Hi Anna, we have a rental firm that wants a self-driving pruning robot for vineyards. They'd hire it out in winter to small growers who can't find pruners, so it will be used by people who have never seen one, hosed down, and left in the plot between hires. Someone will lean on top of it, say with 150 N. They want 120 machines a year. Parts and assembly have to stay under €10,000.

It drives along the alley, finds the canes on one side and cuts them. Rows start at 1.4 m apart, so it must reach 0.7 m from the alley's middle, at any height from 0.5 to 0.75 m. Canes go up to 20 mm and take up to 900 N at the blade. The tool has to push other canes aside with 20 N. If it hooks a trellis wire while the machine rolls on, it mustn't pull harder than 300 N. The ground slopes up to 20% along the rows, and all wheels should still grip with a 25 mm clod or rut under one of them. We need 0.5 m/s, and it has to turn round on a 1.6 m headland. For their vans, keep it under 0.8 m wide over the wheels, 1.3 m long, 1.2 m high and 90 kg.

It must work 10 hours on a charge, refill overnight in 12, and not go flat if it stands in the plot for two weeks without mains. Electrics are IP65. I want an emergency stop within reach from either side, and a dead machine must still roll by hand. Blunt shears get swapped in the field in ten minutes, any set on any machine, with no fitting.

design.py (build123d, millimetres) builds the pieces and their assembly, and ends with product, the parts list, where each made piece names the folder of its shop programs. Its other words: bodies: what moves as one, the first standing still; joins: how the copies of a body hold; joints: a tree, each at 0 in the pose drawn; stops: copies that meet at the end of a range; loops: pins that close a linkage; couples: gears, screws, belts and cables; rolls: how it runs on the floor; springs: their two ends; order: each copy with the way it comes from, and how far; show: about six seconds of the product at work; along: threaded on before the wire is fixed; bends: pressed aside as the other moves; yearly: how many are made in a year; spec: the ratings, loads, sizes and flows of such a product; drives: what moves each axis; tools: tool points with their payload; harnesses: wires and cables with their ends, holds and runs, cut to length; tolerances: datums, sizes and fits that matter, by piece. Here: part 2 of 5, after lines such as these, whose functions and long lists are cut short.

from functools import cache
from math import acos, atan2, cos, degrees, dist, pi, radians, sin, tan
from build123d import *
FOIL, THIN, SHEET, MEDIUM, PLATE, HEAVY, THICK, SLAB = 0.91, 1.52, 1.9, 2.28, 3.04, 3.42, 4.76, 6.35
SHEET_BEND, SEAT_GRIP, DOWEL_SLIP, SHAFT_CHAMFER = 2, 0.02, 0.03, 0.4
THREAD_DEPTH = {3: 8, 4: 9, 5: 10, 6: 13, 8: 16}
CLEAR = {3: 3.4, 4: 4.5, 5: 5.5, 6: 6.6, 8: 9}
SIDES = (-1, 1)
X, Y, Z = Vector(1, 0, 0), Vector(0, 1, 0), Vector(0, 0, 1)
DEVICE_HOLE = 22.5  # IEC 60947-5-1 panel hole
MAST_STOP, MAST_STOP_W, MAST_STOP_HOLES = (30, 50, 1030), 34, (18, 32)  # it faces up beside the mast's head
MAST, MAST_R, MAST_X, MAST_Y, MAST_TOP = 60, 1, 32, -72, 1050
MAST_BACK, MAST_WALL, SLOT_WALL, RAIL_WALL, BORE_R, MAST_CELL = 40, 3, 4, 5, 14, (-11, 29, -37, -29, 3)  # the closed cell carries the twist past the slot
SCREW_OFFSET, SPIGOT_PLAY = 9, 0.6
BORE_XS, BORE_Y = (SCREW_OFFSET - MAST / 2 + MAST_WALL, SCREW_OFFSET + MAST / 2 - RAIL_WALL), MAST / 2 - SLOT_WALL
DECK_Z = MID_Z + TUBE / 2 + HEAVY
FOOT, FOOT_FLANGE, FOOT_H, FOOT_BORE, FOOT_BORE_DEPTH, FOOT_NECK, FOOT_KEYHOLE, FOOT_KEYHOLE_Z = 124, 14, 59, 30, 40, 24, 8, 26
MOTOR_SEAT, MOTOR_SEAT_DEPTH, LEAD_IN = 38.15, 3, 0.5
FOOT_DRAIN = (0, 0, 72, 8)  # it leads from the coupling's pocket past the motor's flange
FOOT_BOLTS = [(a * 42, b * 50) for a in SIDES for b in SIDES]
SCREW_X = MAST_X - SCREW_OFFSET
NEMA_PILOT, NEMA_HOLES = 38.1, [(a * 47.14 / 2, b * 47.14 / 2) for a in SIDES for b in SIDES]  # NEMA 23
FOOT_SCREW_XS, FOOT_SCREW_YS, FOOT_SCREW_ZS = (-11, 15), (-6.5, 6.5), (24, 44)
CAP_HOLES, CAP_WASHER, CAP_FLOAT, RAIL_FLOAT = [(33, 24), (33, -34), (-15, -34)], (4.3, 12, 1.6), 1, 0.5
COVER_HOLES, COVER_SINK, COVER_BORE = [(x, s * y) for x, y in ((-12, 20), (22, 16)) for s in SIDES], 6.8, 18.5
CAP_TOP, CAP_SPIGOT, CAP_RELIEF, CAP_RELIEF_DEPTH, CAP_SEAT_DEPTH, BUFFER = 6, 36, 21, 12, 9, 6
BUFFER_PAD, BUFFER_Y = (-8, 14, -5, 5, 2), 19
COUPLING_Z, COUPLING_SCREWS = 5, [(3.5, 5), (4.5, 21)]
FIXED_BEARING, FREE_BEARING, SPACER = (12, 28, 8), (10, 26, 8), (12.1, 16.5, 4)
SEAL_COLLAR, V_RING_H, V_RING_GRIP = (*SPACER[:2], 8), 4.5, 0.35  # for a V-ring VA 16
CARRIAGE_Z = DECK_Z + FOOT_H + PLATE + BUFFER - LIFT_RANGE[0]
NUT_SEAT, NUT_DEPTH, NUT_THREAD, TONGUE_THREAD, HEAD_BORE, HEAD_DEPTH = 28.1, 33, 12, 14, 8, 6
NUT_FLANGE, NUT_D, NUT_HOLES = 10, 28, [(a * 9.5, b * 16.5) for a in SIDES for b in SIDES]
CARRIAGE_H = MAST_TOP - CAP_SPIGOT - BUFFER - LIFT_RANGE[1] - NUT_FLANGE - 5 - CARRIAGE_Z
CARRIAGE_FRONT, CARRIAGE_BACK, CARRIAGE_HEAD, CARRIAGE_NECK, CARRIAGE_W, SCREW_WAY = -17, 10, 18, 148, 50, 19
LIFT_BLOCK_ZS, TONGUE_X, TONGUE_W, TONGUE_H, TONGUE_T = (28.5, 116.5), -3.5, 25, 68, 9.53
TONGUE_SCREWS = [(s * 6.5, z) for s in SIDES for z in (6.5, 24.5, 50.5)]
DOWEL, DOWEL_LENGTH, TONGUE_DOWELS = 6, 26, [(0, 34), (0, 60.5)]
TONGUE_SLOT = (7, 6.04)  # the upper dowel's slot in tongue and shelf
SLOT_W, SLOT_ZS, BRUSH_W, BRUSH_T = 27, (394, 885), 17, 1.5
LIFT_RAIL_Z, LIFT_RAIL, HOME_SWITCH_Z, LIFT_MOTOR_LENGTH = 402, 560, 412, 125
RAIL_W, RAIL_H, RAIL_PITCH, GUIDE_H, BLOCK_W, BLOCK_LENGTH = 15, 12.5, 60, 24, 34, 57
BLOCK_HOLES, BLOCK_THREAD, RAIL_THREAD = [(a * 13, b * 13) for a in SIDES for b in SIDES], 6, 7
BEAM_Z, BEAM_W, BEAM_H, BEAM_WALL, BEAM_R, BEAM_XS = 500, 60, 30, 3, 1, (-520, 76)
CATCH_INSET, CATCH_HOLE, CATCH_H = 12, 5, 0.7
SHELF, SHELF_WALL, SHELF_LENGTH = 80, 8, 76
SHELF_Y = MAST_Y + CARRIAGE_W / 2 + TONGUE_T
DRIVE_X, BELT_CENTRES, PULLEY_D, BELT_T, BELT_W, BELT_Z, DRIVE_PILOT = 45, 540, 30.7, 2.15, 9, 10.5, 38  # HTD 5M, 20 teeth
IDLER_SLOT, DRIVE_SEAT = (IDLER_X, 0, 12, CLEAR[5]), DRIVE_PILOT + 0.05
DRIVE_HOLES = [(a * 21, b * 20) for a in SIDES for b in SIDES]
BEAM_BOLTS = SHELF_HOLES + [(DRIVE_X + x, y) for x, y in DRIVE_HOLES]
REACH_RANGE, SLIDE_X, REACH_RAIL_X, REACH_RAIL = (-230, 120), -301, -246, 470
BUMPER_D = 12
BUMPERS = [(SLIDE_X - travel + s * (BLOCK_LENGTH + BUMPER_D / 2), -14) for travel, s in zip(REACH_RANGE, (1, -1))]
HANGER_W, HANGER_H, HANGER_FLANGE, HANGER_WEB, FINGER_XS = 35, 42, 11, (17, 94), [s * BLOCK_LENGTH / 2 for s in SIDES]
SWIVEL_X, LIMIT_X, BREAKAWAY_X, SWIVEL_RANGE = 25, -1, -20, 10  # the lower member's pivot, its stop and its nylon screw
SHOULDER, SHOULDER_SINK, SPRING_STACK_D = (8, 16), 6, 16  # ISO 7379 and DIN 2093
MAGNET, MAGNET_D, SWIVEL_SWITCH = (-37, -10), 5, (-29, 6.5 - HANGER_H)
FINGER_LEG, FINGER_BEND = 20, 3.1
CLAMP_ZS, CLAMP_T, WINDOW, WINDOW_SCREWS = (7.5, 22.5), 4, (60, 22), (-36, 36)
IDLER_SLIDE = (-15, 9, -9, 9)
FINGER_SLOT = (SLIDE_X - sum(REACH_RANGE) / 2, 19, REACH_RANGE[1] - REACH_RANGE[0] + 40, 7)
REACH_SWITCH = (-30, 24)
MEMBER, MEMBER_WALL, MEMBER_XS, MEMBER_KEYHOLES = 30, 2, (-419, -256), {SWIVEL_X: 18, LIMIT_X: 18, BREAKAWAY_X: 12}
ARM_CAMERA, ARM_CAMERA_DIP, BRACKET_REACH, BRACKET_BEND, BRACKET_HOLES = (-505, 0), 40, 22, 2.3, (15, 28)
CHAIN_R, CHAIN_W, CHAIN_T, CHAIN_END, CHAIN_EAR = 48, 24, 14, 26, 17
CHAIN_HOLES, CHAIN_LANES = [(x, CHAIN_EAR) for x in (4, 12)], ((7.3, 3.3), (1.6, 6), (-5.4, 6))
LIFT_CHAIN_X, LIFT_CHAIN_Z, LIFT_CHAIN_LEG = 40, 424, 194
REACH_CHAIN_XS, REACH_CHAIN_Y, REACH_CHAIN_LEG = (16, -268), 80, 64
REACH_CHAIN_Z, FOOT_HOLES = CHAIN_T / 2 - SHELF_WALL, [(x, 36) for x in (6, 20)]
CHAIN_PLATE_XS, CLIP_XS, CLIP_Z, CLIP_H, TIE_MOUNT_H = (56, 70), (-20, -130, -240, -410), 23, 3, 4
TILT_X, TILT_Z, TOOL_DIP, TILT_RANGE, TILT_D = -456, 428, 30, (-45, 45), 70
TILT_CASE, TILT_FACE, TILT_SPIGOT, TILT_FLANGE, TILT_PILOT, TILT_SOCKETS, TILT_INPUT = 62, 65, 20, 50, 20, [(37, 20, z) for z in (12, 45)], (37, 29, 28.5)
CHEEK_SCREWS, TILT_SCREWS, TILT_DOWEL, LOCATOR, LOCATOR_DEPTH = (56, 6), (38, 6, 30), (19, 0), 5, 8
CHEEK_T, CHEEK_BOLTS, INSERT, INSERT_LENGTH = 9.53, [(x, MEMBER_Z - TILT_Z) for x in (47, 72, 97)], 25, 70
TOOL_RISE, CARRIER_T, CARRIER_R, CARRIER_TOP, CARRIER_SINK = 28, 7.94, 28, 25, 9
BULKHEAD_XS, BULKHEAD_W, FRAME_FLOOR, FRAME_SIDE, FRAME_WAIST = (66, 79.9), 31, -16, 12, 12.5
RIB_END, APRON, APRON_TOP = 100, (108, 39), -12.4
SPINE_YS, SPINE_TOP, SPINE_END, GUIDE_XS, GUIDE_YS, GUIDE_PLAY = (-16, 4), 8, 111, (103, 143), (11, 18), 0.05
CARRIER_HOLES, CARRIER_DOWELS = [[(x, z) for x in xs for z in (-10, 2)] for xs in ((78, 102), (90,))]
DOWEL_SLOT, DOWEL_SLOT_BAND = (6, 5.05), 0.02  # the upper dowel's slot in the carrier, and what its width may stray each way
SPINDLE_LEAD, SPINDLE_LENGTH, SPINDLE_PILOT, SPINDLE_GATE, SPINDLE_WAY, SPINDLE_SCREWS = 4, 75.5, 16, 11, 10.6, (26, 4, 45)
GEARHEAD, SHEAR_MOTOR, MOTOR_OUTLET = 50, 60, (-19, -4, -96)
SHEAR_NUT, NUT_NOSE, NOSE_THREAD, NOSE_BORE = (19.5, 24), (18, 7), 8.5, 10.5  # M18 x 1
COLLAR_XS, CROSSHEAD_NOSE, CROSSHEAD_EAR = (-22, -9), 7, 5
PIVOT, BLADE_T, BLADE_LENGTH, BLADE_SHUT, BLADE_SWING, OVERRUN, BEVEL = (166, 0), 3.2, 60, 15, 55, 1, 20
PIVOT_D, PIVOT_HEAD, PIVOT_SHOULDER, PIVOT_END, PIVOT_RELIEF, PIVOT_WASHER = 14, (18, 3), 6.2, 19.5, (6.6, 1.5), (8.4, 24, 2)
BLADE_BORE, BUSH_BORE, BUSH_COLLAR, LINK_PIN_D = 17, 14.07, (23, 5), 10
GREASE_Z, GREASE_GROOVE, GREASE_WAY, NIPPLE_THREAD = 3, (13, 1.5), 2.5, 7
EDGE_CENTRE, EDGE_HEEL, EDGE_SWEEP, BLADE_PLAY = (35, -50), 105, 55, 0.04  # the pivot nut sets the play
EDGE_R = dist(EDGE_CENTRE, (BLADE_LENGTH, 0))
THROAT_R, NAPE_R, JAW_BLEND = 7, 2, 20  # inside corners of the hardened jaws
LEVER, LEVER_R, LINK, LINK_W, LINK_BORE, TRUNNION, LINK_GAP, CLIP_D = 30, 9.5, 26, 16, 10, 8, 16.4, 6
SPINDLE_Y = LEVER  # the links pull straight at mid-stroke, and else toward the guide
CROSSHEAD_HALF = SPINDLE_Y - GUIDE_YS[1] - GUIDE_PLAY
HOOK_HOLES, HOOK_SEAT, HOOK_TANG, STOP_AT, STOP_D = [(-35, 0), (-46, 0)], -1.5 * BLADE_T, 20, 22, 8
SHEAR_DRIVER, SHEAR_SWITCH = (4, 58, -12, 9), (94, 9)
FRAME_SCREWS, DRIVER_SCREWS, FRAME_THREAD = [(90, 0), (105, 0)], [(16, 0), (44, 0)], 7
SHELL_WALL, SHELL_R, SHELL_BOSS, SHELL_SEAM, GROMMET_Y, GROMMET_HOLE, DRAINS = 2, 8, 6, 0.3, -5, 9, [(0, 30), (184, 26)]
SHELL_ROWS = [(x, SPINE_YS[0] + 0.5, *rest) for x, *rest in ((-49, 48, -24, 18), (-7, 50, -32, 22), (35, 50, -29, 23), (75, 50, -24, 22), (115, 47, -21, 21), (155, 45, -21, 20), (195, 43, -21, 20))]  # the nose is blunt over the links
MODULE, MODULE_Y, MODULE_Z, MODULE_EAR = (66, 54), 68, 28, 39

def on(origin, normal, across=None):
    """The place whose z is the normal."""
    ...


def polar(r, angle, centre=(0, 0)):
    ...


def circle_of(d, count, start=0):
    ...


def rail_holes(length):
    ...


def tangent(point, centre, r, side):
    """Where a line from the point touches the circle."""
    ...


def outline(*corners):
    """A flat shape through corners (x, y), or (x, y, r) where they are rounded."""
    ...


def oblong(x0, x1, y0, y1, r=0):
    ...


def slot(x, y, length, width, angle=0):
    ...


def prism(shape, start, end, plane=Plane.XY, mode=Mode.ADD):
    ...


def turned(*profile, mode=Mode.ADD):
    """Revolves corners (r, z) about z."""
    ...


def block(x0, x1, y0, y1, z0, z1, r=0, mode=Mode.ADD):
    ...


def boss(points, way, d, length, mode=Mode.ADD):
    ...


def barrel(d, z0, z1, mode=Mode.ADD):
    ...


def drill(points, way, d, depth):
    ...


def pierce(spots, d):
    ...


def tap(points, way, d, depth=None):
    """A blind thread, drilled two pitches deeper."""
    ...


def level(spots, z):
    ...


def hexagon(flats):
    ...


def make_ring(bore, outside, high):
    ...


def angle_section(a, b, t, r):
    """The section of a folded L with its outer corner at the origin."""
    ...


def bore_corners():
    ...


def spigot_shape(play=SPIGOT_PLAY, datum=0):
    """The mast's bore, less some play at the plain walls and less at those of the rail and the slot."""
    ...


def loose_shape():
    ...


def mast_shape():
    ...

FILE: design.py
def foot_shape():
    return oblong(-SCREW_X - FOOT / 2, FOOT / 2 - SCREW_X, -FOOT / 2, FOOT / 2, 8)


def foot_screws(x=SCREW_OFFSET + MAST / 2, y=MAST / 2):
    """Points and their outward direction, on the rail's side and on the slot's."""
    return [([(x, b, z) for b in FOOT_SCREW_YS for z in FOOT_SCREW_ZS], X), ([(a, y, z) for a in FOOT_SCREW_XS for z in FOOT_SCREW_ZS], Y)]


def lift_rail_screws():
    return [(SCREW_OFFSET + MAST / 2, 0, LIFT_RAIL_Z + LIFT_RAIL / 2 + z - DECK_Z) for z in rail_holes(LIFT_RAIL)]


def stop_screws(y=MAST / 2):
    return [(MAST_STOP[0], y, MAST_STOP[2] - DECK_Z - z) for z in MAST_STOP_HOLES]


def mast_slot():
    return slot(TONGUE_X, sum(SLOT_ZS) / 2 - DECK_Z, SLOT_ZS[1] - SLOT_ZS[0], SLOT_W, 90)


def mast_section():
    with BuildSketch() as section:
        add(mast_shape())
        add([outline(*bore_corners()), oblong(*MAST_CELL)], mode=Mode.SUBTRACT)
    return section.sketch


def make_mast():
    with BuildPart() as mast:
        prism(mast_section(), FOOT_FLANGE, MAST_TOP - DECK_Z)
        prism(mast_slot(), -MAST / 2, 0, Plane.XZ, Mode.SUBTRACT)
        for points, out in foot_screws():
            drill(points, -out, CLEAR[5], RAIL_WALL)
        tap(level(CAP_HOLES, MAST_TOP - DECK_Z), -Z, 4, THREAD_DEPTH[5])
        drill(stop_screws(), -Y, 5, BORE_R)
        drill(lift_rail_screws(), -X, 5 + 2 * RAIL_FLOAT, RAIL_WALL)
        drill([(SCREW_OFFSET - MAST / 2, 0, HOME_SWITCH_Z - DECK_Z)], X, 8, MAST_WALL)
        drill([(SCREW_OFFSET - MAST / 2, 0, FOOT_KEYHOLE_Z)], X, FOOT_KEYHOLE, MAST_WALL)  # a key reaches the coupling
    return mast.part


def make_mast_foot():
    seat = FOOT_H - 2 * FIXED_BEARING[2]
    with BuildPart() as foot:
        prism(foot_shape(), 0, FOOT_FLANGE)
        prism(spigot_shape(), FOOT_FLANGE, FOOT_H)
        barrel(MOTOR_SEAT, 0, MOTOR_SEAT_DEPTH, Mode.SUBTRACT)
        prism(slot(*FOOT_DRAIN), 0, MOTOR_SEAT_DEPTH, mode=Mode.SUBTRACT)
        barrel(FOOT_BORE, 0, FOOT_BORE_DEPTH, Mode.SUBTRACT)
        barrel(FIXED_BEARING[1], seat, FOOT_H, Mode.SUBTRACT)
        pierce([(0, 0)], FOOT_NECK)
        chamfer(foot.edges().group_by(Axis.Z)[-1], LEAD_IN)
        pierce([(x - SCREW_X, y) for x, y in FOOT_BOLTS], CLEAR[8])
        drill([(0, 0, FOOT_KEYHOLE_Z)], -X, FOOT_KEYHOLE, MAST)
        tap(level(NEMA_HOLES, 0), Z, 4)
        tap(level(COVER_HOLES, FOOT_H), -Z, 3)
        for points, out in foot_screws(BORE_XS[1], BORE_Y):
            tap(points, -out, 5)
    return foot.part


def make_foot_cover():
    """The V-ring's lip runs on it, and water leaves between the buffers for the mast's slot."""
    with BuildPart() as cover:
        prism(loose_shape(), 0, PLATE)
        pierce([(0, 0)], COVER_BORE)
        with Locations(*level(COVER_HOLES, PLATE)):
            CounterSinkHole(CLEAR[3] / 2, COVER_SINK / 2, counter_sink_angle=90)
    return cover.part


def make_mast_cap():
    with BuildPart() as cap:
        prism(mast_shape(), 0, CAP_TOP)
        prism(loose_shape(), -CAP_SPIGOT, 0)
        barrel(FREE_BEARING[1], -CAP_SPIGOT, CAP_SEAT_DEPTH - CAP_SPIGOT, Mode.SUBTRACT)  # H7: the ring slides as the mast warms
        barrel(CAP_RELIEF, -CAP_SPIGOT, CAP_RELIEF_DEPTH - CAP_SPIGOT, Mode.SUBTRACT)
        levels = cap.edges().group_by(Axis.Z)
        chamfer(levels[0] + levels[-1], LEAD_IN)
        pierce(CAP_HOLES, 4 + 2 * CAP_FLOAT)
    return cap.part


@cache
def make_lift_buffer():
    with BuildPart() as buffer:
        prism(oblong(*BUFFER_PAD), 0, BUFFER)
    return buffer.part


def make_seal_collar():
    return make_ring(*SEAL_COLLAR)


def make_v_ring():
    r = SEAL_COLLAR[1] / 2
    with BuildPart() as ring:
        turned((r - V_RING_GRIP, V_RING_H), (r - V_RING_GRIP, 1.6), (r + 2.5, 0), (r + 3, 0), (r + 3, 0.4), (r + 1, 1.9), (r + 3, 1.9), (r + 2.6, V_RING_H))
    return ring.part


def tongue_shape():
    return oblong(-TONGUE_W / 2, TONGUE_W / 2, 0, TONGUE_H, 5)


@cache
def make_slot_brush():
    """Drawn with its bristles parted round the tongue."""
    with BuildPart() as brush:
        block(0, BRUSH_W, *[z - CARRIAGE_Z for z in SLOT_ZS], -BRUSH_T / 2, BRUSH_T / 2)
        prism(tongue_shape(), -BRUSH_T, BRUSH_T, mode=Mode.SUBTRACT)
    return brush.part


def carriage_screws(x):
    return [(x, b, z + a) for z in LIFT_BLOCK_ZS for a, b in BLOCK_HOLES]


def on_carriage(spots):
    return [(TONGUE_X + x, CARRIAGE_W / 2, z) for x, z in spots]


def make_lift_carriage():
    w = CARRIAGE_W / 2
    with BuildPart() as carriage:
        block(CARRIAGE_FRONT, CARRIAGE_BACK, -w, w, 0, CARRIAGE_H)
        block(CARRIAGE_BACK, CARRIAGE_HEAD, -w, w, CARRIAGE_NECK, CARRIAGE_H)
        block(-SCREW_WAY / 2, CARRIAGE_HEAD, -SCREW_WAY / 2, SCREW_WAY / 2, 0, CARRIAGE_H, mode=Mode.SUBTRACT)
        barrel(NUT_SEAT, CARRIAGE_H - NUT_DEPTH, CARRIAGE_H, Mode.SUBTRACT)
        tap(level(NUT_HOLES, CARRIAGE_H), -Z, 5, NUT_THREAD)
        drill(carriage_screws(CARRIAGE_FRONT), X, CLEAR[4], CARRIAGE_BACK - CARRIAGE_FRONT)
        drill(carriage_screws(CARRIAGE_FRONT), X, HEAD_BORE, HEAD_DEPTH)
        tap(on_carriage(TONGUE_SCREWS), -Y, 6, TONGUE_THREAD)
        drill(on_carriage(TONGUE_DOWELS), -Y, DOWEL - SEAT_GRIP, w)
    return carriage.part


def tongue_slot():
    """The lower dowel places tongue and shelf; the upper one only sets their angle, in a slot that points at the lower."""
    return slot(*TONGUE_DOWELS[1], *TONGUE_SLOT, 90)


def make_tongue():
    with BuildPart() as tongue:
        prism(tongue_shape(), 0, TONGUE_T)
        pierce(TONGUE_SCREWS, CLEAR[6])
        pierce(TONGUE_DOWELS[:1], DOWEL + SEAT_GRIP)
        prism(tongue_slot(), 0, TONGUE_T, mode=Mode.SUBTRACT)
    return tongue.part


def guide_rail(length, tapped):
    w = RAIL_W / 2
    with BuildPart() as rail:
        half = [(w, 0), (w, 5), (w - 1.5, 6.5), (w - 1.5, 8), (w, 9.5), (w, RAIL_H)]
        prism(outline(*half, *[(-a, b) for a, b in half[::-1]]), -length / 2, length / 2, Plane.YZ)
        spots = [(x, 0) for x in rail_holes(length)]
        if tapped:
            drill(level(spots, 0), Z, 5, RAIL_THREAD)
        else:
            pierce(spots, CLEAR[4])
            drill(level(spots, RAIL_H), -Z, 7.5, 5.3)
    return rail.part


@cache
def make_guide_block():
    w = RAIL_W / 2 + 0.03
    with BuildPart() as guide:
        block(-20, 20, -BLOCK_W / 2, BLOCK_W / 2, 4.5, GUIDE_H)
        block(-BLOCK_LENGTH / 2, BLOCK_LENGTH / 2, 0.5 - BLOCK_W / 2, BLOCK_W / 2 - 0.5, 4.5, GUIDE_H - 1)
        half = [(w, 0), (w, 5.03), (w - 1.5, 6.53), (w - 1.5, 7.97), (w, 9.47), (w, RAIL_H + 0.03)]
        prism(outline(*half, *[(-a, b) for a, b in half[::-1]]), -BLOCK_LENGTH, BLOCK_LENGTH, Plane.YZ, Mode.SUBTRACT)
        drill(level(BLOCK_HOLES, GUIDE_H), -Z, 4, BLOCK_THREAD)
    return guide.part


def make_ball_screw():
    shoulder, top = FOOT_H + SEAL_COLLAR[2], MAST_TOP - CAP_SPIGOT - DECK_Z
    with BuildPart() as screw:
        turned((0, 19), (5, 19), (5, 32), (6, 32), (6, shoulder), (8, shoulder), (8, top), (5, top), (5, top + 9), (4.5, top + 10), (0, top + 10))
        block(-5, -4.5, -5, 5, 19, 30, mode=Mode.SUBTRACT)
    return screw.part


def make_ball_nut():
    with BuildPart() as nut:
        barrel(48, 0, NUT_FLANGE)
        block(-16, 16, -24, 24, 0, NUT_FLANGE, mode=Mode.INTERSECT)
        barrel(NUT_D, -32, 0)
        pierce([(0, 0)], 16.06)
        pierce(NUT_HOLES, CLEAR[5])
    return nut.part


def make_spacer():
    return make_ring(*SPACER)


def make_coupling():
    with BuildPart() as coupling:
        turned((4, 0), (12.5, 0), (12.5, 9), (11, 9), (11, 17), (12.5, 17), (12.5, 26), (5, 26), (5, 13), (4, 13))
        drill([(0, 0, z) for _, z in COUPLING_SCREWS], -X, 4, 13)
    return coupling.part


def make_lift_motor():
    with BuildPart() as motor:
        block(-28.5, 28.5, -28.5, 28.5, -LIFT_MOTOR_LENGTH, 0, 4)
        drill(level(NEMA_HOLES, -5), -Z, 13, LIFT_MOTOR_LENGTH)
        barrel(NEMA_PILOT, 0, 1.6)
        pierce(NEMA_HOLES, CLEAR[4])
        barrel(8.06, -75, 2, Mode.SUBTRACT)
        barrel(29, -65.1, -9.9, Mode.SUBTRACT)
        boss([(-28, 0, z) for z in (-105, -80)], -X, 12, 2)
    return motor.part


def make_lift_rotor():
    with BuildPart() as rotor:
        barrel(8, -74, 17)
        barrel(28, -65, -10)
        block(-4, -3.5, -4, 4, 4, 17, mode=Mode.SUBTRACT)
    return rotor.part


def make_lift_switch():
    with BuildPart() as switch:
        barrel(8, -MAST_WALL, 22)
        prism(hexagon(13), 0, 4)
    return switch.part


# ---- Arm

def tongue_spots(y, spots):
    return [(SCREW_X + TONGUE_X + x, y, CARRIAGE_Z + z - BEAM_Z) for x, z in spots]


def reach_chain_holes(start):
    return [(start - x, REACH_CHAIN_Y - y) for x, y in CHAIN_HOLES]


def anchor_plate_holes():
    return [(LIFT_CHAIN_X + b, LIFT_CHAIN_Z - BEAM_Z - a) for a, b in CHAIN_HOLES]


def anchor_plate_screws(y):
    return [(x, y, -SHELF_WALL / 2) for x in CHAIN_PLATE_XS]


def shelf_slot():
    return Pos(tongue_spots(SHELF_Y, [(0, 0)])[0]) * (Plane.XZ * tongue_slot())


def make_shelf():
    with BuildPart() as shelf:
        block(0, SHELF_LENGTH, SHELF_Y, SHELF_Y + SHELF, -SHELF_WALL, 0)
        block(0, SHELF_LENGTH, SHELF_Y, SHELF_Y + SHELF_WALL, -SHELF, 0)
        pierce([(DRIVE_X, 0)], DRIVE_SEAT)
        pierce(BEAM_BOLTS, CLEAR[5])
        pierce(FOOT_HOLES, CLEAR[4])
        drill(tongue_spots(SHELF_Y, TONGUE_SCREWS), Y, CLEAR[6], SHELF_WALL)
        drill(tongue_spots(SHELF_Y, TONGUE_DOWELS[:1]), Y, DOWEL + SEAT_GRIP, SHELF_WALL)
        extrude(shelf_slot(), SHELF_WALL, dir=Y, mode=Mode.SUBTRACT)
        tap(anchor_plate_screws(SHELF_Y + SHELF), -Y, 4)
    return shelf.part


def reach_rail_holes():
    return [(REACH_RAIL_X + x, 0) for x in rail_holes(REACH_RAIL)]


def bracket_screws(y):
    return [(x, y, z) for x, z in (polar(r, ARM_CAMERA_DIP, ARM_CAMERA) for r in BRACKET_HOLES)]


def catch_holes(side):
    return [(x - s * CATCH_INSET, side * BEAM_W / 2, BEAM_H / 2) for x, s in zip(BEAM_XS, SIDES)]


def beam_window():
    return oblong(SLIDE_X - WINDOW[0] / 2, SLIDE_X + WINDOW[0] / 2, (BEAM_H - WINDOW[1]) / 2, (BEAM_H + WINDOW[1]) / 2, 7)


def window_screws(y):
    return [(SLIDE_X + x, y, BEAM_H / 2) for x in WINDOW_SCREWS]


def make_window_cover():
    with BuildPart() as cover:
        block(WINDOW_SCREWS[0] - 6, WINDOW_SCREWS[1] + 6, 1 - BEAM_H / 2, BEAM_H / 2 - 1, 0, FOIL, 3)
        pierce([(x, 0) for x in WINDOW_SCREWS], CLEAR[3])
    return cover.part


def make_beam():
    w = BEAM_W / 2
    with BuildPart() as beam:
        prism(oblong(-w, w, 0, BEAM_H, BEAM_R), *BEAM_XS, Plane.YZ)
        block(*BEAM_XS, BEAM_WALL - w, w - BEAM_WALL, BEAM_WALL, BEAM_H - BEAM_WALL, mode=Mode.SUBTRACT)
        prism(slot(*FINGER_SLOT), 0, BEAM_WALL, mode=Mode.SUBTRACT)
        prism(slot(*IDLER_SLOT), 0, BEAM_WALL, mode=Mode.SUBTRACT)  # tensions the belt
        for spots, d in (([(DRIVE_X, 0)], DRIVE_PILOT), (BEAM_BOLTS, CLEAR[5]), (reach_rail_holes(), CLEAR[4]), ([*BUMPERS, REACH_SWITCH], 3)):
            drill(level(spots, 0), Z, d, BEAM_WALL)
        prism(beam_window(), -w, BEAM_WALL - w, Plane.XZ, Mode.SUBTRACT)  # the belt clamp is seen, held and screwed through it
        drill(bracket_screws(w) + window_screws(w), -Y, 3, BEAM_WALL)
        drill(catch_holes(1), -Y, CATCH_HOLE, BEAM_W)
    return beam.part


def make_tapped_strip():
    with BuildPart() as strip:
        half = [(REACH_RAIL_X - REACH_RAIL / 2 + 15, 7, 2), (0, 7, 5), (0, 26, 3), (DRIVE_X + 27, 26, 3)]
        prism(outline(*half, *[(x, -y, r) for x, y, r in half[::-1]]), 0, SLAB)
        pierce([(DRIVE_X, 0)], DRIVE_PILOT)
        pierce(BEAM_BOLTS, 5)
        pierce(reach_rail_holes(), 4)
    return strip.part


@cache
def make_beam_cap():
    """Two spring arms snap into holes in the beam's sides, through which a pin frees them."""
    w, h = BEAM_W / 2 - BEAM_WALL, BEAM_H / 2 - BEAM_WALL - 0.3
    with BuildPart() as cap:
        block(-BEAM_W / 2, BEAM_W / 2, -BEAM_H / 2, BEAM_H / 2, 0, 3, 1)
        for s in SIDES:
            block(1 - w, w - 1, s * (h - 2), s * h, -3.5, 0)
            block(s * (w - 2), s * w, -5, 5, -CATCH_INSET - 4, 0)
            prism(outline(*[(s * (w + out), z - CATCH_INSET) for out, z in ((0, 1.8), (CATCH_H, 1.8), (CATCH_H, 0.8), (0, -1.8))]), -1.5, 1.5, Plane.XZ)
        pierce([(0, BEAM_WALL + THICK / 2 - BEAM_H / 2)], CLEAR[3])  # for the jack screw; a drain at the other end
    return cap.part


def make_reach_motor():
    with BuildPart() as motor:
        block(-27, 27, -26, 26, -5, 0, 5)
        barrel(42, -32, 0)
        prism(outline(*[polar(22.5, 22.5 + 45 * k) for k in range(8)]), -100, -32)
        barrel(DRIVE_PILOT, 0, 2)
        pierce(DRIVE_HOLES, CLEAR[5])
        barrel(8.06, -25, 2, Mode.SUBTRACT)
        boss([(-25, 0, -48)], X, 12, 50)  # sockets for the home sensor and the supply
    return motor.part


def make_reach_shaft():
    with BuildPart() as shaft:
        barrel(8, -25, 28)
        block(3.5, 4, -4, 4, 4, 28, mode=Mode.SUBTRACT)
    return shaft.part


def pulley(bore, hub):
    r, top = PULLEY_D / 2, BELT_Z + BELT_W + 0.5
    with BuildPart() as wheel:
        turned((0, BELT_Z - 1.5), (18, BELT_Z - 1.5), (18, BELT_Z - 0.5), (r, BELT_Z - 0.5), (r, top), (0, top))  # 20 teeth, drawn plain like the belt's
        if hub:
            barrel(20, -2, BELT_Z)
            drill([(0, 0, 3)], X, 4, 10)
        else:
            barrel(36, top, top + 1)
        pierce([(0, 0)], bore)
    return wheel.part


def make_idler_axle():
    foot = BEAM_WALL + THICK
    with BuildPart() as axle:
        turned((0, foot), (8, foot), (8, BELT_Z - 1.6), (5, BELT_Z - 1.6), (5, 21.1), (0, 21.1))
        prism(hexagon(13), 21.1, 25.5)
        pierce([(0, 0)], 5)
    return axle.part


def make_idler_slide():
    """A jack screw in the beam's cap draws it outward, and so tensions the belt."""
    with BuildPart() as slide:
        block(*IDLER_SLIDE, 0, THICK, 3)
        pierce([(0, 0)], CLEAR[5])
        drill([(0, 0, THICK / 2)], -X, 3, -IDLER_SLIDE[0])
    return slide.part


def make_belt():
    with BuildPart() as belt:
        with BuildSketch():
            SlotCenterToCenter(BELT_CENTRES, PULLEY_D + 2 * BELT_T)
            SlotCenterToCenter(BELT_CENTRES, PULLEY_D, mode=Mode.SUBTRACT)
        extrude(amount=BELT_W)
    return belt.part


def finger_holes():
    return [(x, -GUIDE_H - HANGER_FLANGE / 2) for x in FINGER_XS]


def finger_threads():
    """On the foot that carries the reach chain's moving end."""
    return [(SLIDE_X - x, REACH_CHAIN_Z - 2 * CHAIN_R - CHAIN_T / 2, y - HANGER_W / 2) for x, y in reach_chain_holes(REACH_CHAIN_XS[1])]


def make_belt_finger():
    """It ties the hanger to the belt above and to the chain below, so that the lower member swings without either."""
    w, low, sole = FINGER_XS[1] + 6, -GUIDE_H - HANGER_FLANGE - 1, finger_threads()[0][1] - PLATE
    half, knee = [(w, 1 - GUIDE_H, 3), (14, -14, 5), (14, BEAM_H - BEAM_WALL - 1, 2)], 2 - GUIDE_H - HANGER_H
    leg = [(-w, sole + FINGER_LEG), (FINGER_LEG - w, sole + FINGER_LEG), (FINGER_LEG - w, knee, 3), (10, knee, 5), (w, low, 3)]
    with BuildPart() as finger:
        prism(outline(*half, *[(-a, b, r) for a, b, r in half[::-1]], *leg), 0, PLATE)
        prism(Pos(sole, 0) * angle_section(FINGER_LEG, REACH_CHAIN_Y + (CHAIN_W - HANGER_W) / 2, PLATE, FINGER_BEND), -w, FINGER_LEG - w, Plane.YZ)
        pierce(finger_holes(), CLEAR[4])
        pierce([(0, z) for z in CLAMP_ZS], CLEAR[3])
        drill(finger_threads(), -Y, 3, PLATE)
    return finger.part


def make_belt_clamp():
    with BuildPart() as clamp:
        block(-14, 14, BEAM_WALL + 1, BEAM_H - BEAM_WALL - 1, -BELT_T, CLAMP_T, 1)
        block(-14, 14, BELT_Z - 0.2, BELT_Z + BELT_W + 0.2, -BELT_T, 0, mode=Mode.SUBTRACT)
        pierce([(0, z) for z in CLAMP_ZS], 3)
    return clamp.part


@cache
def make_bumper():
    with BuildPart() as bumper:
        turned((0, -4), (1.5, -4), (1.5, 0), (BUMPER_D / 2, 0), (BUMPER_D / 2, 16, 2), (0, 16))
    return bumper.part


def make_reach_switch():
    with BuildPart() as switch:
        block(-16, 8, -5, 5, 0, 9, 1)
        pierce([(0, 0)], CLEAR[3])
    return switch.part


def hanger_holes():
    return [(s * BLOCK_LENGTH / 2 + x, y) for s in SIDES for x, y in BLOCK_HOLES]


def hanger_plan(width, length=2 * BLOCK_LENGTH):
    return oblong(-length / 2, length / 2, -width / 2, width / 2, 3)


def shoulder_seats():
    return [(x, 0, -HANGER_H) for x in (SWIVEL_X, LIMIT_X)]


def swivel_switch_seat():
    return SWIVEL_SWITCH[0], -HANGER_WEB[0] / 2, SWIVEL_SWITCH[1]


def make_hanger():
    with BuildPart() as hanger:
        prism(hanger_plan(HANGER_W), -HANGER_FLANGE, 0)
        prism(hanger_plan(*HANGER_WEB), -HANGER_H, 0)
        pierce(hanger_holes(), CLEAR[4])
        tap([(BREAKAWAY_X, 0, -HANGER_H)], Z, 6)
        drill(shoulder_seats(), Z, SHOULDER[0], SHOULDER_SINK)
        tap(shoulder_seats(), Z, 6, SHOULDER_SINK + THREAD_DEPTH[6])
        tap([swivel_switch_seat()], Y, 3)
        tap([(x, HANGER_W / 2, -HANGER_FLANGE / 2) for x in FINGER_XS], -Y, 4)
    return hanger.part


def member_holes():
    """Spots and sizes in the top wall."""
    return [((SLIDE_X + x, y), d) for (x, y), d in (((SWIVEL_X, 0), SHOULDER[0] + 0.1), ((LIMIT_X, 0), MEMBER_KEYHOLES[LIMIT_X]), ((BREAKAWAY_X, 0), 6.1), (MAGNET, MAGNET_D + 0.1))]


def make_lower_member():
    w = MEMBER / 2
    with BuildPart() as member:
        prism(oblong(-w, w, -w, w, MEMBER_WALL), *MEMBER_XS, Plane.YZ)
        block(*MEMBER_XS, MEMBER_WALL - w, w - MEMBER_WALL, MEMBER_WALL - w, w - MEMBER_WALL, mode=Mode.SUBTRACT)
        for place, d in member_holes():
            drill([(*place, w)], -Z, d, MEMBER_WALL)
        for x, d in MEMBER_KEYHOLES.items():
            drill([(SLIDE_X + x, 0, -w)], Z, d, MEMBER_WALL)
        drill([(TILT_X + x, w, 0) for x, _ in CHEEK_BOLTS], -Y, CLEAR[6], MEMBER_WALL)
    return member.part


def make_backing_bar():
    """It turns with the tube that it fills, until an end of its slot meets the second shoulder screw."""
    w, d = MEMBER / 2 - MEMBER_WALL - 0.3, SHOULDER[0]
    with BuildPart() as bar:
        block(BREAKAWAY_X - 10, SWIVEL_X + 12, -w, w, -THICK, 0, 3)
        pierce([(SWIVEL_X, 0)], d + 0.3)
        pierce([(BREAKAWAY_X, 0)], CLEAR[6])
        prism(slot(LIMIT_X, 0, d + 2 * (SWIVEL_X - LIMIT_X) * sin(radians(SWIVEL_RANGE)), d + 1, 90), -THICK, 0, mode=Mode.SUBTRACT)
    return bar.part


def make_disc_springs():
    """Three in series, drawn as fitted: 3.75 high when free, they clamp with 680 N."""
    return make_ring(SHOULDER[0] + 0.2, SPRING_STACK_D, SHOULDER[1] - SHOULDER_SINK - MEMBER_WALL - THICK)


def make_magnet():
    with BuildPart() as magnet:
        barrel(MAGNET_D, 0, MEMBER_WALL)
    return magnet.part


def make_tube_plug():
    w = MEMBER / 2 - MEMBER_WALL + 0.2
    with BuildPart() as plug:
        block(-w, w, -w, w, 0, BUFFER, 1)
    return plug.part


def make_anchor_plate():
    with BuildPart() as plate:
        x, low = LIFT_CHAIN_X + CHAIN_EAR, LIFT_CHAIN_Z - BEAM_Z - 20
        prism(outline((x - 8, low, 3), (x + 7, low, 3), (SHELF_LENGTH + 1, -20, 10), (SHELF_LENGTH + 1, 3, 3), (x - 8, 3, 3)), 0, THICK)
        pierce([(x, -SHELF_WALL / 2) for x in CHAIN_PLATE_XS], CLEAR[4])
        pierce(anchor_plate_holes(), 3)
    return plate.part


def make_anchor_foot():
    with BuildPart() as foot:
        block(-2, FOOT_HOLES[1][0] + 6, BEAM_W / 2, REACH_CHAIN_Y + CHAIN_W / 2, 0, SLAB, 3)
        pierce(FOOT_HOLES, 4)
        pierce(reach_chain_holes(REACH_CHAIN_XS[0]), 3)
    return foot.part


def make_energy_chain(first, second):
    """A U whose legs run from the bend's centre toward +x, the first on +y, with a window in each link."""
    def band(half):
        with BuildSketch() as shape:
            Circle(CHAIN_R + half)
            Circle(CHAIN_R - half, mode=Mode.SUBTRACT)
            add(oblong(0, 2 * CHAIN_R, -2 * CHAIN_R, 2 * CHAIN_R), mode=Mode.SUBTRACT)
            add([oblong(0, first, CHAIN_R - half, CHAIN_R + half), oblong(0, second, -CHAIN_R - half, half - CHAIN_R)])
        return shape.sketch

    links = [Pos(x, s * CHAIN_R) for s, leg in ((1, first), (-1, second)) for x in range(10, int(leg) - 5, 20)]
    links += [Rot(0, 0, (k + 0.5) * 22.5) * Pos(0, CHAIN_R) for k in range(8)]
    with BuildPart() as chain:
        prism(band(CHAIN_T / 2), -CHAIN_W / 2, CHAIN_W / 2)
        prism(band(CHAIN_T / 2 - 2), 2 - CHAIN_W / 2, CHAIN_W / 2 - 2, mode=Mode.SUBTRACT)
        with Locations(*links):
            Box(10, CHAIN_T + 4, CHAIN_W - 4, mode=Mode.SUBTRACT)
    return chain.part


@cache
def make_chain_end():
    with BuildPart() as end:
        block(0, CHAIN_END, -CHAIN_W / 2, CHAIN_EAR + 5, -CHAIN_T / 2, CHAIN_T / 2)
        block(8, CHAIN_END, 2 - CHAIN_W / 2, CHAIN_W / 2 - 2, 2 - CHAIN_T / 2, CHAIN_T / 2 - 2, mode=Mode.SUBTRACT)
        for y, d in CHAIN_LANES:
            drill([(0, y, 0)], X, d, 8)
            block(0, 8, y - 0.4 * d, y + 0.4 * d, 0, CHAIN_T / 2, mode=Mode.SUBTRACT)  # the cable snaps in from the side
        pierce(CHAIN_HOLES, CLEAR[3])
    return end.part


@cache
def make_cable_clip():
    with BuildPart() as clip:
        block(-8, 8, -5, 5, 0, 1, 1)
        prism(oblong(-3, 3, 0.5, CLIP_H + 3, 2), -4, 4, Plane.YZ)
        drill([(-4, 0, CLIP_H)], X, CHAIN_LANES[0][1], 8)
        block(-4, 4, -1.2, 1.2, CLIP_H, CLIP_H + 3, mode=Mode.SUBTRACT)
    return clip.part


@cache
def make_tie_mount():
    with BuildPart() as mount:
        block(-8, 8, -7, 7, 0, 1, 1)
        block(-4, 4, -2.5, 2.5, 1, TIE_MOUNT_H)
        block(-2.2, 2.2, -2.5, 2.5, 1, TIE_MOUNT_H - 1, mode=Mode.SUBTRACT)
    return mount.part


def make_arm_bracket():
    with BuildPart() as bracket:
        prism(angle_section(BRACKET_REACH + 17, BRACKET_HOLES[1] + 7, MEDIUM, BRACKET_BEND), -17, 17, Plane.XZ)
        pierce([(BRACKET_REACH, 0)], DEVICE_HOLE)
        drill([(0, 0, z) for z in BRACKET_HOLES], X, CLEAR[3], MEDIUM)
    return bracket.part


# ---- Wrist

def make_member_insert():
    start = MEMBER_XS[0] - TILT_X
    with BuildPart() as insert:
        block(start, start + INSERT_LENGTH, -INSERT / 2, INSERT / 2, 0, INSERT)
        tap([(x, 0, 0) for x, _ in CHEEK_BOLTS], Z, 6, THREAD_DEPTH[8])
    return insert.part

def make_wrist_cheek():
    (first, z), (last, _), r = CHEEK_BOLTS[0], CHEEK_BOLTS[-1], TILT_D / 2
    low, high = [(first + 10, z + s * MEMBER / 2) for s in SIDES]
    with BuildPart() as cheek:
        prism(outline(tangent(low, (0, 0), r, -1), (*low, 10), (last + 10, low[1], 4), (last + 10, high[1], 4), (*high, 10), tangent(high, (0, 0), r, 1)), -CHEEK_T, 0)
        barrel(TILT_D, -CHEEK_T, 0)
        pierce([(0, 0)], TILT_SPIGOT)
        pierce(CHEEK_BOLTS, CLEAR[6])
        pierce(circle_of(*CHEEK_SCREWS), CLEAR[4])
    return cheek.part


def make_tilt_motor():
    r, spigot, bore = TILT_D / 2, TILT_SPIGOT / 2 - 0.02, TILT_FLANGE / 2 + 0.03
    with BuildPart() as motor:
        seams = [corner for z in (3, 56) for corner in ((r, z - 0.4), (r - 0.4, z), (r, z + 0.4))]
        turned((0, -3), (spigot - 0.5, -3), (spigot, -2.5), (spigot, 0), (r - 1, 0), (r, 1), *seams, (r, TILT_CASE - 1), (r - 1, TILT_CASE), (bore, TILT_CASE), (bore, TILT_FACE - 12), (0, TILT_FACE - 12))
        drill(level(circle_of(*CHEEK_SCREWS), 0), Z, 4, THREAD_DEPTH[4])
        boss(TILT_SOCKETS, -X, 15, 17)  # M12 sockets, in and out
        boss([TILT_INPUT], -X, 9, 28)  # M8 socket
    return motor.part


def make_tilt_output():
    pilot = TILT_PILOT / 2 - 0.02
    with BuildPart() as output:
        turned((0, -3), (pilot - 0.5, -3), (pilot, -2.5), (pilot, 0), (TILT_FLANGE / 2, 0), (TILT_FLANGE / 2, 11.9), (0, 11.9))
        drill(level(circle_of(*TILT_SCREWS), 0), Z, 4, 10)
        drill([(*TILT_DOWEL, 0)], Z, LOCATOR + DOWEL_SLIP, LOCATOR_DEPTH)
    return output.part


def on_carrier(spots):
    return [(x, z + TOOL_RISE) for x, z in spots]


def dowel_slot():
    """The lower dowel places the shears; the upper one only sets their angle, in a slot that points at the lower."""
    return slot(*on_carrier(CARRIER_DOWELS)[1], *DOWEL_SLOT, 90)


def make_tool_carrier():
    top, low = TOOL_RISE + CARRIER_TOP, TOOL_RISE + FRAME_FLOOR - 2
    heel, chin = (-14, top), (BULKHEAD_XS[0], low)
    with BuildPart() as carrier:
        prism(outline(tangent(chin, (0, 0), CARRIER_R, -1), (*chin, 20), (SPINE_END, low, 4), (SPINE_END + 10, top - 4, 5), (*heel, 12), tangent(heel, (0, 0), CARRIER_R, 1)), 0, CARRIER_T)
        barrel(2 * CARRIER_R, 0, CARRIER_T)
        pierce([(0, 0)], TILT_PILOT)
        pierce(on_carrier(CARRIER_HOLES), CLEAR[5])
        pierce([TILT_DOWEL], LOCATOR - SEAT_GRIP / 2)
        pierce(on_carrier(CARRIER_DOWELS)[:1], LOCATOR + DOWEL_SLIP)
        prism(dowel_slot(), 0, CARRIER_T, mode=Mode.SUBTRACT)
        with Locations(*[on(p, -Z) for p in level(circle_of(*TILT_SCREWS), 0)]):
            CounterSinkHole(CLEAR[4] / 2, CARRIER_SINK / 2, counter_sink_angle=90)
    return carrier.part


# ---- Shears

def frame_flank():
    """The rib's side from the guide round the bulkhead."""
    (back, front), far = BULKHEAD_XS, SPINDLE_Y + BULKHEAD_W / 2
    return (GUIDE_XS[0] - 2, GUIDE_YS[1], 3), (front + 12, FRAME_WAIST, 10), (front, FRAME_WAIST, 5.3), (front, far, 1), (back, far, 1), (back, SPINE_YS[0], 1)


def frame_nose():
    nose = PIVOT[0] + FRAME_SIDE
    return (SPINE_END, SPINE_YS[0]), (SPINE_END + 7, -FRAME_SIDE, 6), (nose, -FRAME_SIDE, FRAME_SIDE), (nose, GUIDE_YS[1], 5)


def frame_plan():
    return outline(*frame_nose(), *frame_flank())


def apron_plan():
    (x, y), (front, far, _) = APRON, frame_flank()[3]
    return outline(*frame_nose(), (x + 4, GUIDE_YS[1], 6), (x, y, 6), (front + 2, far, 6), *frame_flank()[4:])


def bulkhead_plan():
    return oblong(*BULKHEAD_XS, SPINDLE_Y - BULKHEAD_W / 2, SPINDLE_Y + BULKHEAD_W / 2, 1)


def spine_plan():
    """Spine, guide and bulkhead are one rib, which takes the cutting pull level with the spindle; the crosshead's ear runs in its notch."""
    near, far = SPINE_YS[1], GUIDE_YS[0]
    return outline((SPINE_END, SPINE_YS[0]), (SPINE_END, near, 1), (RIB_END, near, 3.2), (RIB_END, far, 3.2), (GUIDE_XS[1], far, 1), (GUIDE_XS[1], GUIDE_YS[1], 1), *frame_flank())


def spindle_holes(x):
    return [(x, SPINDLE_Y + y, z) for y, z in circle_of(*SPINDLE_SCREWS)]


def on_spine(spots, out=0):
    return [(x, SPINE_YS[0] - out, z) for x, z in spots]


def make_shear_frame():
    thick = BULKHEAD_XS[1] - BULKHEAD_XS[0]
    with BuildPart() as frame:
        prism(apron_plan(), FRAME_FLOOR, APRON_TOP)
        prism(frame_plan(), APRON_TOP, HOOK_SEAT)
        prism(spine_plan(), HOOK_SEAT, SPINE_TOP)
        prism(bulkhead_plan(), SPINE_TOP, -FRAME_FLOOR)
        drill([(BULKHEAD_XS[0], SPINDLE_Y, 0)], X, SPINDLE_PILOT, thick)
        block(*BULKHEAD_XS, SPINDLE_Y - SPINDLE_GATE / 2, SPINDLE_Y + SPINDLE_GATE / 2, 0, -FRAME_FLOOR, mode=Mode.SUBTRACT)
        drill(spindle_holes(BULKHEAD_XS[0]), X, CLEAR[3], thick)
        tap(on_spine(CARRIER_HOLES), Y, 5)
        drill(on_spine(CARRIER_DOWELS), Y, LOCATOR - SEAT_GRIP / 2, LOCATOR_DEPTH)
        pierce([PIVOT], PIVOT_D)
        pierce([(PIVOT[0] - STOP_AT, 0)], STOP_D - SEAT_GRIP / 2)
        pierce([(PIVOT[0] + x, y) for x, y in HOOK_HOLES], 5)
        tap(level([*FRAME_SCREWS, SHEAR_SWITCH], SPINE_TOP), -Z, 3, FRAME_THREAD)
        tap(level(FRAME_SCREWS, FRAME_FLOOR), Z, 3, FRAME_THREAD)
    return frame.part


def make_shear_motor():
    back, pilot, (x, y, z) = -GEARHEAD - SHEAR_MOTOR, SPINDLE_PILOT / 2 - 0.02, MOTOR_OUTLET
    with BuildPart() as motor:
        turned((0, back), (15, back, 2), (15, -GEARHEAD), (16, -GEARHEAD), (16, 0), (pilot, 0), (pilot, 1.5), (pilot - 0.5, 2), (5.03, 2), (5.03, -14), (0, -14))
        block(x - 3, -13, y - 4, y + 4, z - 10, z, 1)
        drill(level(circle_of(*SPINDLE_SCREWS), 0), -Z, 3, FRAME_THREAD)
    return motor.part


def make_shear_screw():
    with BuildPart() as screw:
        barrel(10, -14, SPINDLE_LENGTH)
    return screw.part


def make_shear_nut():
    with BuildPart() as nut:
        barrel(SHEAR_NUT[0], -SHEAR_NUT[1], 0)
        barrel(NUT_NOSE[0], 0, NUT_NOSE[1])
        pierce([(0, 0)], 10.06)
    return nut.part


def make_shear_driver():
    with BuildPart() as driver:
        block(*SHEAR_DRIVER, FRAME_FLOOR, SPINE_TOP, 2)
        block(SHEAR_DRIVER[1] - 7, SHEAR_DRIVER[1], 0, SHEAR_DRIVER[3], SPINE_TOP, SPINE_TOP + 6, 2)  # terminals of the home input
        drill(level(DRIVER_SCREWS, SPINE_TOP), -Z, 3, FRAME_THREAD)
        drill(level(DRIVER_SCREWS, FRAME_FLOOR), Z, 3, FRAME_THREAD)
    return driver.part


def make_shear_switch():
    with BuildPart() as switch:
        block(-8, 8, -3.5, 8.5, 0, 6, 1)
        pierce([(0, 0)], CLEAR[3])
    return switch.part


def trunnion_profile():
    """A journal that carries a link and a DIN 6799 clip, from its shoulder to its end."""
    r, groove = TRUNNION / 2 - 0.02, LINK_GAP / 2 + SLAB + 0.15
    return [(r, LINK_GAP / 2 - 0.1), (r, groove), (CLIP_D / 2, groove), (CLIP_D / 2, groove + 0.8), (r, groove + 0.8), (r, groove + 1.5), (r - 0.3, groove + 1.8), (0, groove + 1.8)]


def both_ends(half):
    return [*half, *[(r, -z) for r, z in half[::-1]]]


def link_pin_profile():
    return [((LINK_PIN_D + SEAT_GRIP) / 2, trunnion_profile()[0][1]), *trunnion_profile()]


def make_link_pin():
    with BuildPart() as pin:
        turned(*both_ends(link_pin_profile()))
    return pin.part


def guide_groove():
    return GUIDE_YS[0] - GUIDE_PLAY - SPINDLE_Y, -CROSSHEAD_HALF


def crosshead_plan():
    (back, front), w, ear = COLLAR_XS, CROSSHEAD_HALF, guide_groove()[0] - CROSSHEAD_EAR
    return outline((back, ear, 1), (front, ear, 1), (front, -w, 5.3), (CROSSHEAD_NOSE, -w, 4), (CROSSHEAD_NOSE, w, 4), (back, w, 1))


def make_crosshead():
    """Screwed on the ball nut; its ear straddles the frame's guide, which takes the nut's torque and the links' side pull."""
    w, (back, front), shoulder = CROSSHEAD_HALF, COLLAR_XS, trunnion_profile()[0][1]
    with BuildPart() as crosshead:
        prism(crosshead_plan(), -w, w)
        for s in SIDES:
            block(front, CROSSHEAD_NOSE, -SPINDLE_Y, w, *sorted((s * shoulder, s * w)), mode=Mode.SUBTRACT)
        block(back, CROSSHEAD_NOSE, -SPINDLE_Y, -w, -w, 0, mode=Mode.SUBTRACT)
        block(back, CROSSHEAD_NOSE, *guide_groove(), 0, SPINE_TOP + 0.5, mode=Mode.SUBTRACT)
        turned(*both_ends(trunnion_profile()))
        for d, depth in ((NUT_NOSE[0], NOSE_THREAD), (NUT_NOSE[0] - 1, NOSE_BORE), (SPINDLE_WAY, CROSSHEAD_NOSE - back)):
            drill([(back, 0, 0)], X, d, depth)
    return crosshead.part


@cache
def make_link():
    with BuildPart() as link:
        prism(slot(LINK / 2, 0, LINK + LINK_W, LINK_W), -SLAB / 2, SLAB / 2)
        pierce([(0, 0), (LINK, 0)], LINK_BORE)
    return link.part


def lever_eye():
    return polar(LEVER, 90 + BLADE_SWING / 2 - BLADE_SHUT)


def stop_seat():
    """Where the dowel lies in the blade's spur when the jaws are wide open."""
    return polar(STOP_AT, 180 + BLADE_SWING + OVERRUN - BLADE_SHUT)


def blade_bores():
    return {(0, 0): BLADE_BORE, lever_eye(): LINK_PIN_D}


def make_blade():
    """The throat is one arc, tangent to the edge and to the lever's flank."""
    r, eye, tip = EDGE_R, lever_eye(), (BLADE_LENGTH, 0)
    heel, back, nape, spine = polar(r, EDGE_HEEL, EDGE_CENTRE), (-13, 0), polar(13, 219), (14, -16.6)
    hollow = polar(r + THROAT_R, EDGE_HEEL, EDGE_CENTRE)
    lean = degrees(atan2(hollow[1] - eye[1], hollow[0] - eye[0]) + acos((THROAT_R + LEVER_R) / dist(hollow, eye)))
    throat = polar(THROAT_R, 180 + lean, hollow)
    with BuildPart() as blade:
        with BuildSketch() as blank:
            with BuildLine():
                RadiusArc(heel, throat, THROAT_R)
                Polyline(throat, polar(LEVER_R, lean, eye), tangent(back, eye, LEVER_R, -1), back)
                ThreePointArc(back, polar(13, 200), nape)
                Polyline(nape, polar(25, 225), polar(25, 247), spine)
                ThreePointArc(spine, (38, -14.2), tip)
                ThreePointArc(tip, polar(r, 90, EDGE_CENTRE), heel)
            make_face()
            with Locations(eye):
                Circle(LEVER_R)
            with Locations(stop_seat()):
                Circle(STOP_D / 2, mode=Mode.SUBTRACT)
            for corner, blend in ((nape, NAPE_R), (spine, JAW_BLEND)):
                fillet(blank.vertices().sort_by_distance((*corner, 0))[0], blend)
        extrude(amount=BLADE_T)
        for centre, d in blade_bores().items():
            pierce([centre], d)
        slope = tan(radians(BEVEL))
        wedge = outline((r + 1, -slope), (r + 1, 4), (r - 4 / slope, 4))
        revolve(Pos(*EDGE_CENTRE) * Rot(0, 0, EDGE_HEEL - EDGE_SWEEP) * (Plane.XZ * wedge), Axis(EDGE_CENTRE, Z), EDGE_SWEEP, mode=Mode.SUBTRACT)
    return blade.part


def pivot_bush_profile():
    """Outside, from the hook's side to the thrust face."""
    r, (collar, high) = (BLADE_BORE + 1.5 * SEAT_GRIP) / 2, BUSH_COLLAR
    return [(r - 0.2, 0.1), (r, 0.4), (r, BLADE_T), (collar / 2, BLADE_T), (collar / 2, BLADE_T + high)]


def make_pivot_bush():
    top = BLADE_T + BUSH_COLLAR[1]
    with BuildPart() as bush:
        turned((BUSH_BORE / 2, 0.1), *pivot_bush_profile(), (BUSH_BORE / 2, top))
    return bush.part


def make_grease_nipple():
    with BuildPart() as nipple:
        barrel(6, -6, 0)
        prism(hexagon(7), 0, 3)
        turned((0, 1), (0.8, 1), (2.6, 3), (0, 3), mode=Mode.SUBTRACT)
    return nipple.part


def hook_bores():
    return {(0, 0): PIVOT_D + 2 * SEAT_GRIP, (-STOP_AT, 0): STOP_D + DOWEL_SLIP}


def make_hook():
    with BuildPart() as hook:
        with BuildSketch(Plane.XY.rotated((0, 0, BLADE_SHUT))) as jaw:
            with BuildLine():
                ThreePointArc((6, -9), (36, 1), (BLADE_LENGTH, -6))
                Line((BLADE_LENGTH, -6), (BLADE_LENGTH + 1, -3))
                ThreePointArc((BLADE_LENGTH + 1, -3), (32, 13), (0, 10))
                Line((0, 10), (6, -9))
            make_face()
            Circle(FRAME_SIDE)
            add(oblong(HOOK_HOLES[1][0] - 8, 0, -HOOK_TANG / 2, HOOK_TANG / 2, 3), rotation=-BLADE_SHUT)
            fillet(jaw.vertices().sort_by_distance((0, 0, 0))[:4], JAW_BLEND)  # where jaw and tang meet the eye
        extrude(jaw.sketch, BLADE_T)
        for centre, d in hook_bores().items():
            pierce([centre], d)
        pierce(HOOK_HOLES, CLEAR[5])
    return hook.part


def pivot_bolt_profile(stock=0):
    """From the end of the M8 x 1 thread to the head."""
    r, head = (PIVOT_D + SEAT_GRIP) / 2 + stock, PIVOT_HEAD[0] / 2
    return [(3.3, PIVOT_END), (4, PIVOT_END - 0.7), (4, PIVOT_SHOULDER), (r - 0.3 - stock, PIVOT_SHOULDER), (r, PIVOT_SHOULDER - 0.3 - stock), (r, FRAME_FLOOR), (head, FRAME_FLOOR),
            (head, FRAME_FLOOR - PIVOT_HEAD[1])]


def make_pivot_bolt():
    """Pressed through the frame; a self-locking nut on its fine thread sets the blade on the hook. Grease passes from its head to a groove round its shank."""
    foot, (root, width) = FRAME_FLOOR - PIVOT_HEAD[1], GREASE_GROOVE
    with BuildPart() as bolt:
        turned((0, PIVOT_END), *pivot_bolt_profile(), (0, foot))
        for z, (floor, wide) in ((PIVOT_SHOULDER, PIVOT_RELIEF), (GREASE_Z - width / 2, GREASE_GROOVE)):
            with Locations((0, 0, z)):
                add(make_ring(floor, PIVOT_HEAD[0], wide), mode=Mode.SUBTRACT)
        tap([(0, 0, foot)], Z, 6, NIPPLE_THREAD)
        barrel(GREASE_WAY, foot, GREASE_Z + width / 2, Mode.SUBTRACT)
        drill([(0, 0, GREASE_Z)], X, width - 0.2, root)
    return bolt.part


def shell_body(nose, wall=0):
    """The wedge round the shears, or the room in it; nose: the corners of its front in plan."""
    sections = [Plane.YZ.offset(x + wall * (k == 0)) * oblong(y0 + wall, y1 - wall, z0 + wall, z1 - wall, SHELL_R - wall) for k, (x, y0, y1, z0, z1) in enumerate(SHELL_ROWS)]
    with BuildPart() as body:
        loft(sections)
        with BuildSketch():
            add(outline((-60, -20), *[(PIVOT[0] + x, *rest) for x, *rest in (*nose, (27, 36, 14), (3, 60))], (-60, 60)))
            if wall:
                offset(amount=-wall)
        extrude(amount=40, both=True, mode=Mode.INTERSECT)
    return body.part


def shell_half(side, seat, nose):
    """The half above or below the blade, with a window for the frame, a slit for the jaws and a notch for the grommet."""
    out, spots = Z * side, FRAME_SCREWS + DRIVER_SCREWS
    with BuildPart() as room:
        add(shell_body(nose, SHELL_WALL))
        drill(level(spots, seat), out, 10, 30)
    with BuildPart() as half:
        add(shell_body(nose))
        add(room.part, mode=Mode.SUBTRACT)
        block(-60, 240, -60, 60, *sorted((side * SHELL_SEAM / 2, side * 40)), mode=Mode.INTERSECT)
        boss(level(spots, seat), out, 9, SHELL_BOSS)
        drill(level(spots, seat), out, CLEAR[3], SHELL_BOSS)
        drill(level(spots, seat + side * SHELL_BOSS), out, 6.5, 30)
        block(BULKHEAD_XS[0] - 0.5, SPINE_END + 8, -20, 1 - FRAME_SIDE, FRAME_FLOOR - 0.5, SPINE_TOP + 0.5, mode=Mode.SUBTRACT)
        block(PIVOT[0] - 26, 240, -20, 23, HOOK_SEAT - 1, BLADE_T / 2 + 1, mode=Mode.SUBTRACT)
        drill([(SHELL_ROWS[0][0], GROMMET_Y, 0)], X, GROMMET_HOLE, SHELL_WALL)
    return half.part


def make_shear_housing():
    with BuildPart() as housing:
        add(shell_half(-1, FRAME_FLOOR, [(2, -20), (14.5, -7.5, 10), (14.5, 5, 5), (27, 17.5, 8)]))
        drill([(*PIVOT, 0)], -Z, PIVOT_HEAD[0] + 1.5, 40)
        drill(level(DRAINS, 0), -Z, 6, 40)
    return housing.part


def make_shear_cover():
    """Its nose covers the lever only, and leaves the pivot nut and the throat of the jaws bare."""
    return shell_half(1, SPINE_TOP, [(-13, -20), (-13, 13, 12), (27, 13, 8)])


def make_grommet():
    r = GROMMET_HOLE / 2
    with BuildPart() as grommet:
        turned((3, -1.5), (6, -1.5), (6, -0.1), (r, -0.1), (r, SHELL_WALL + 0.1), (6, SHELL_WALL + 0.1), (6, SHELL_WALL + 1.5), (3, SHELL_WALL + 1.5))
    return grommet.part


# ---- Electrics

def module_studs(end):
    """The driver's pair, and in the rear box the charger's."""
    return [(end * (MODULE_Y + a * MODULE_EAR), b * MODULE_Z) for b in (SIDES if end < 0 else SIDES[:1]) for a in SIDES]
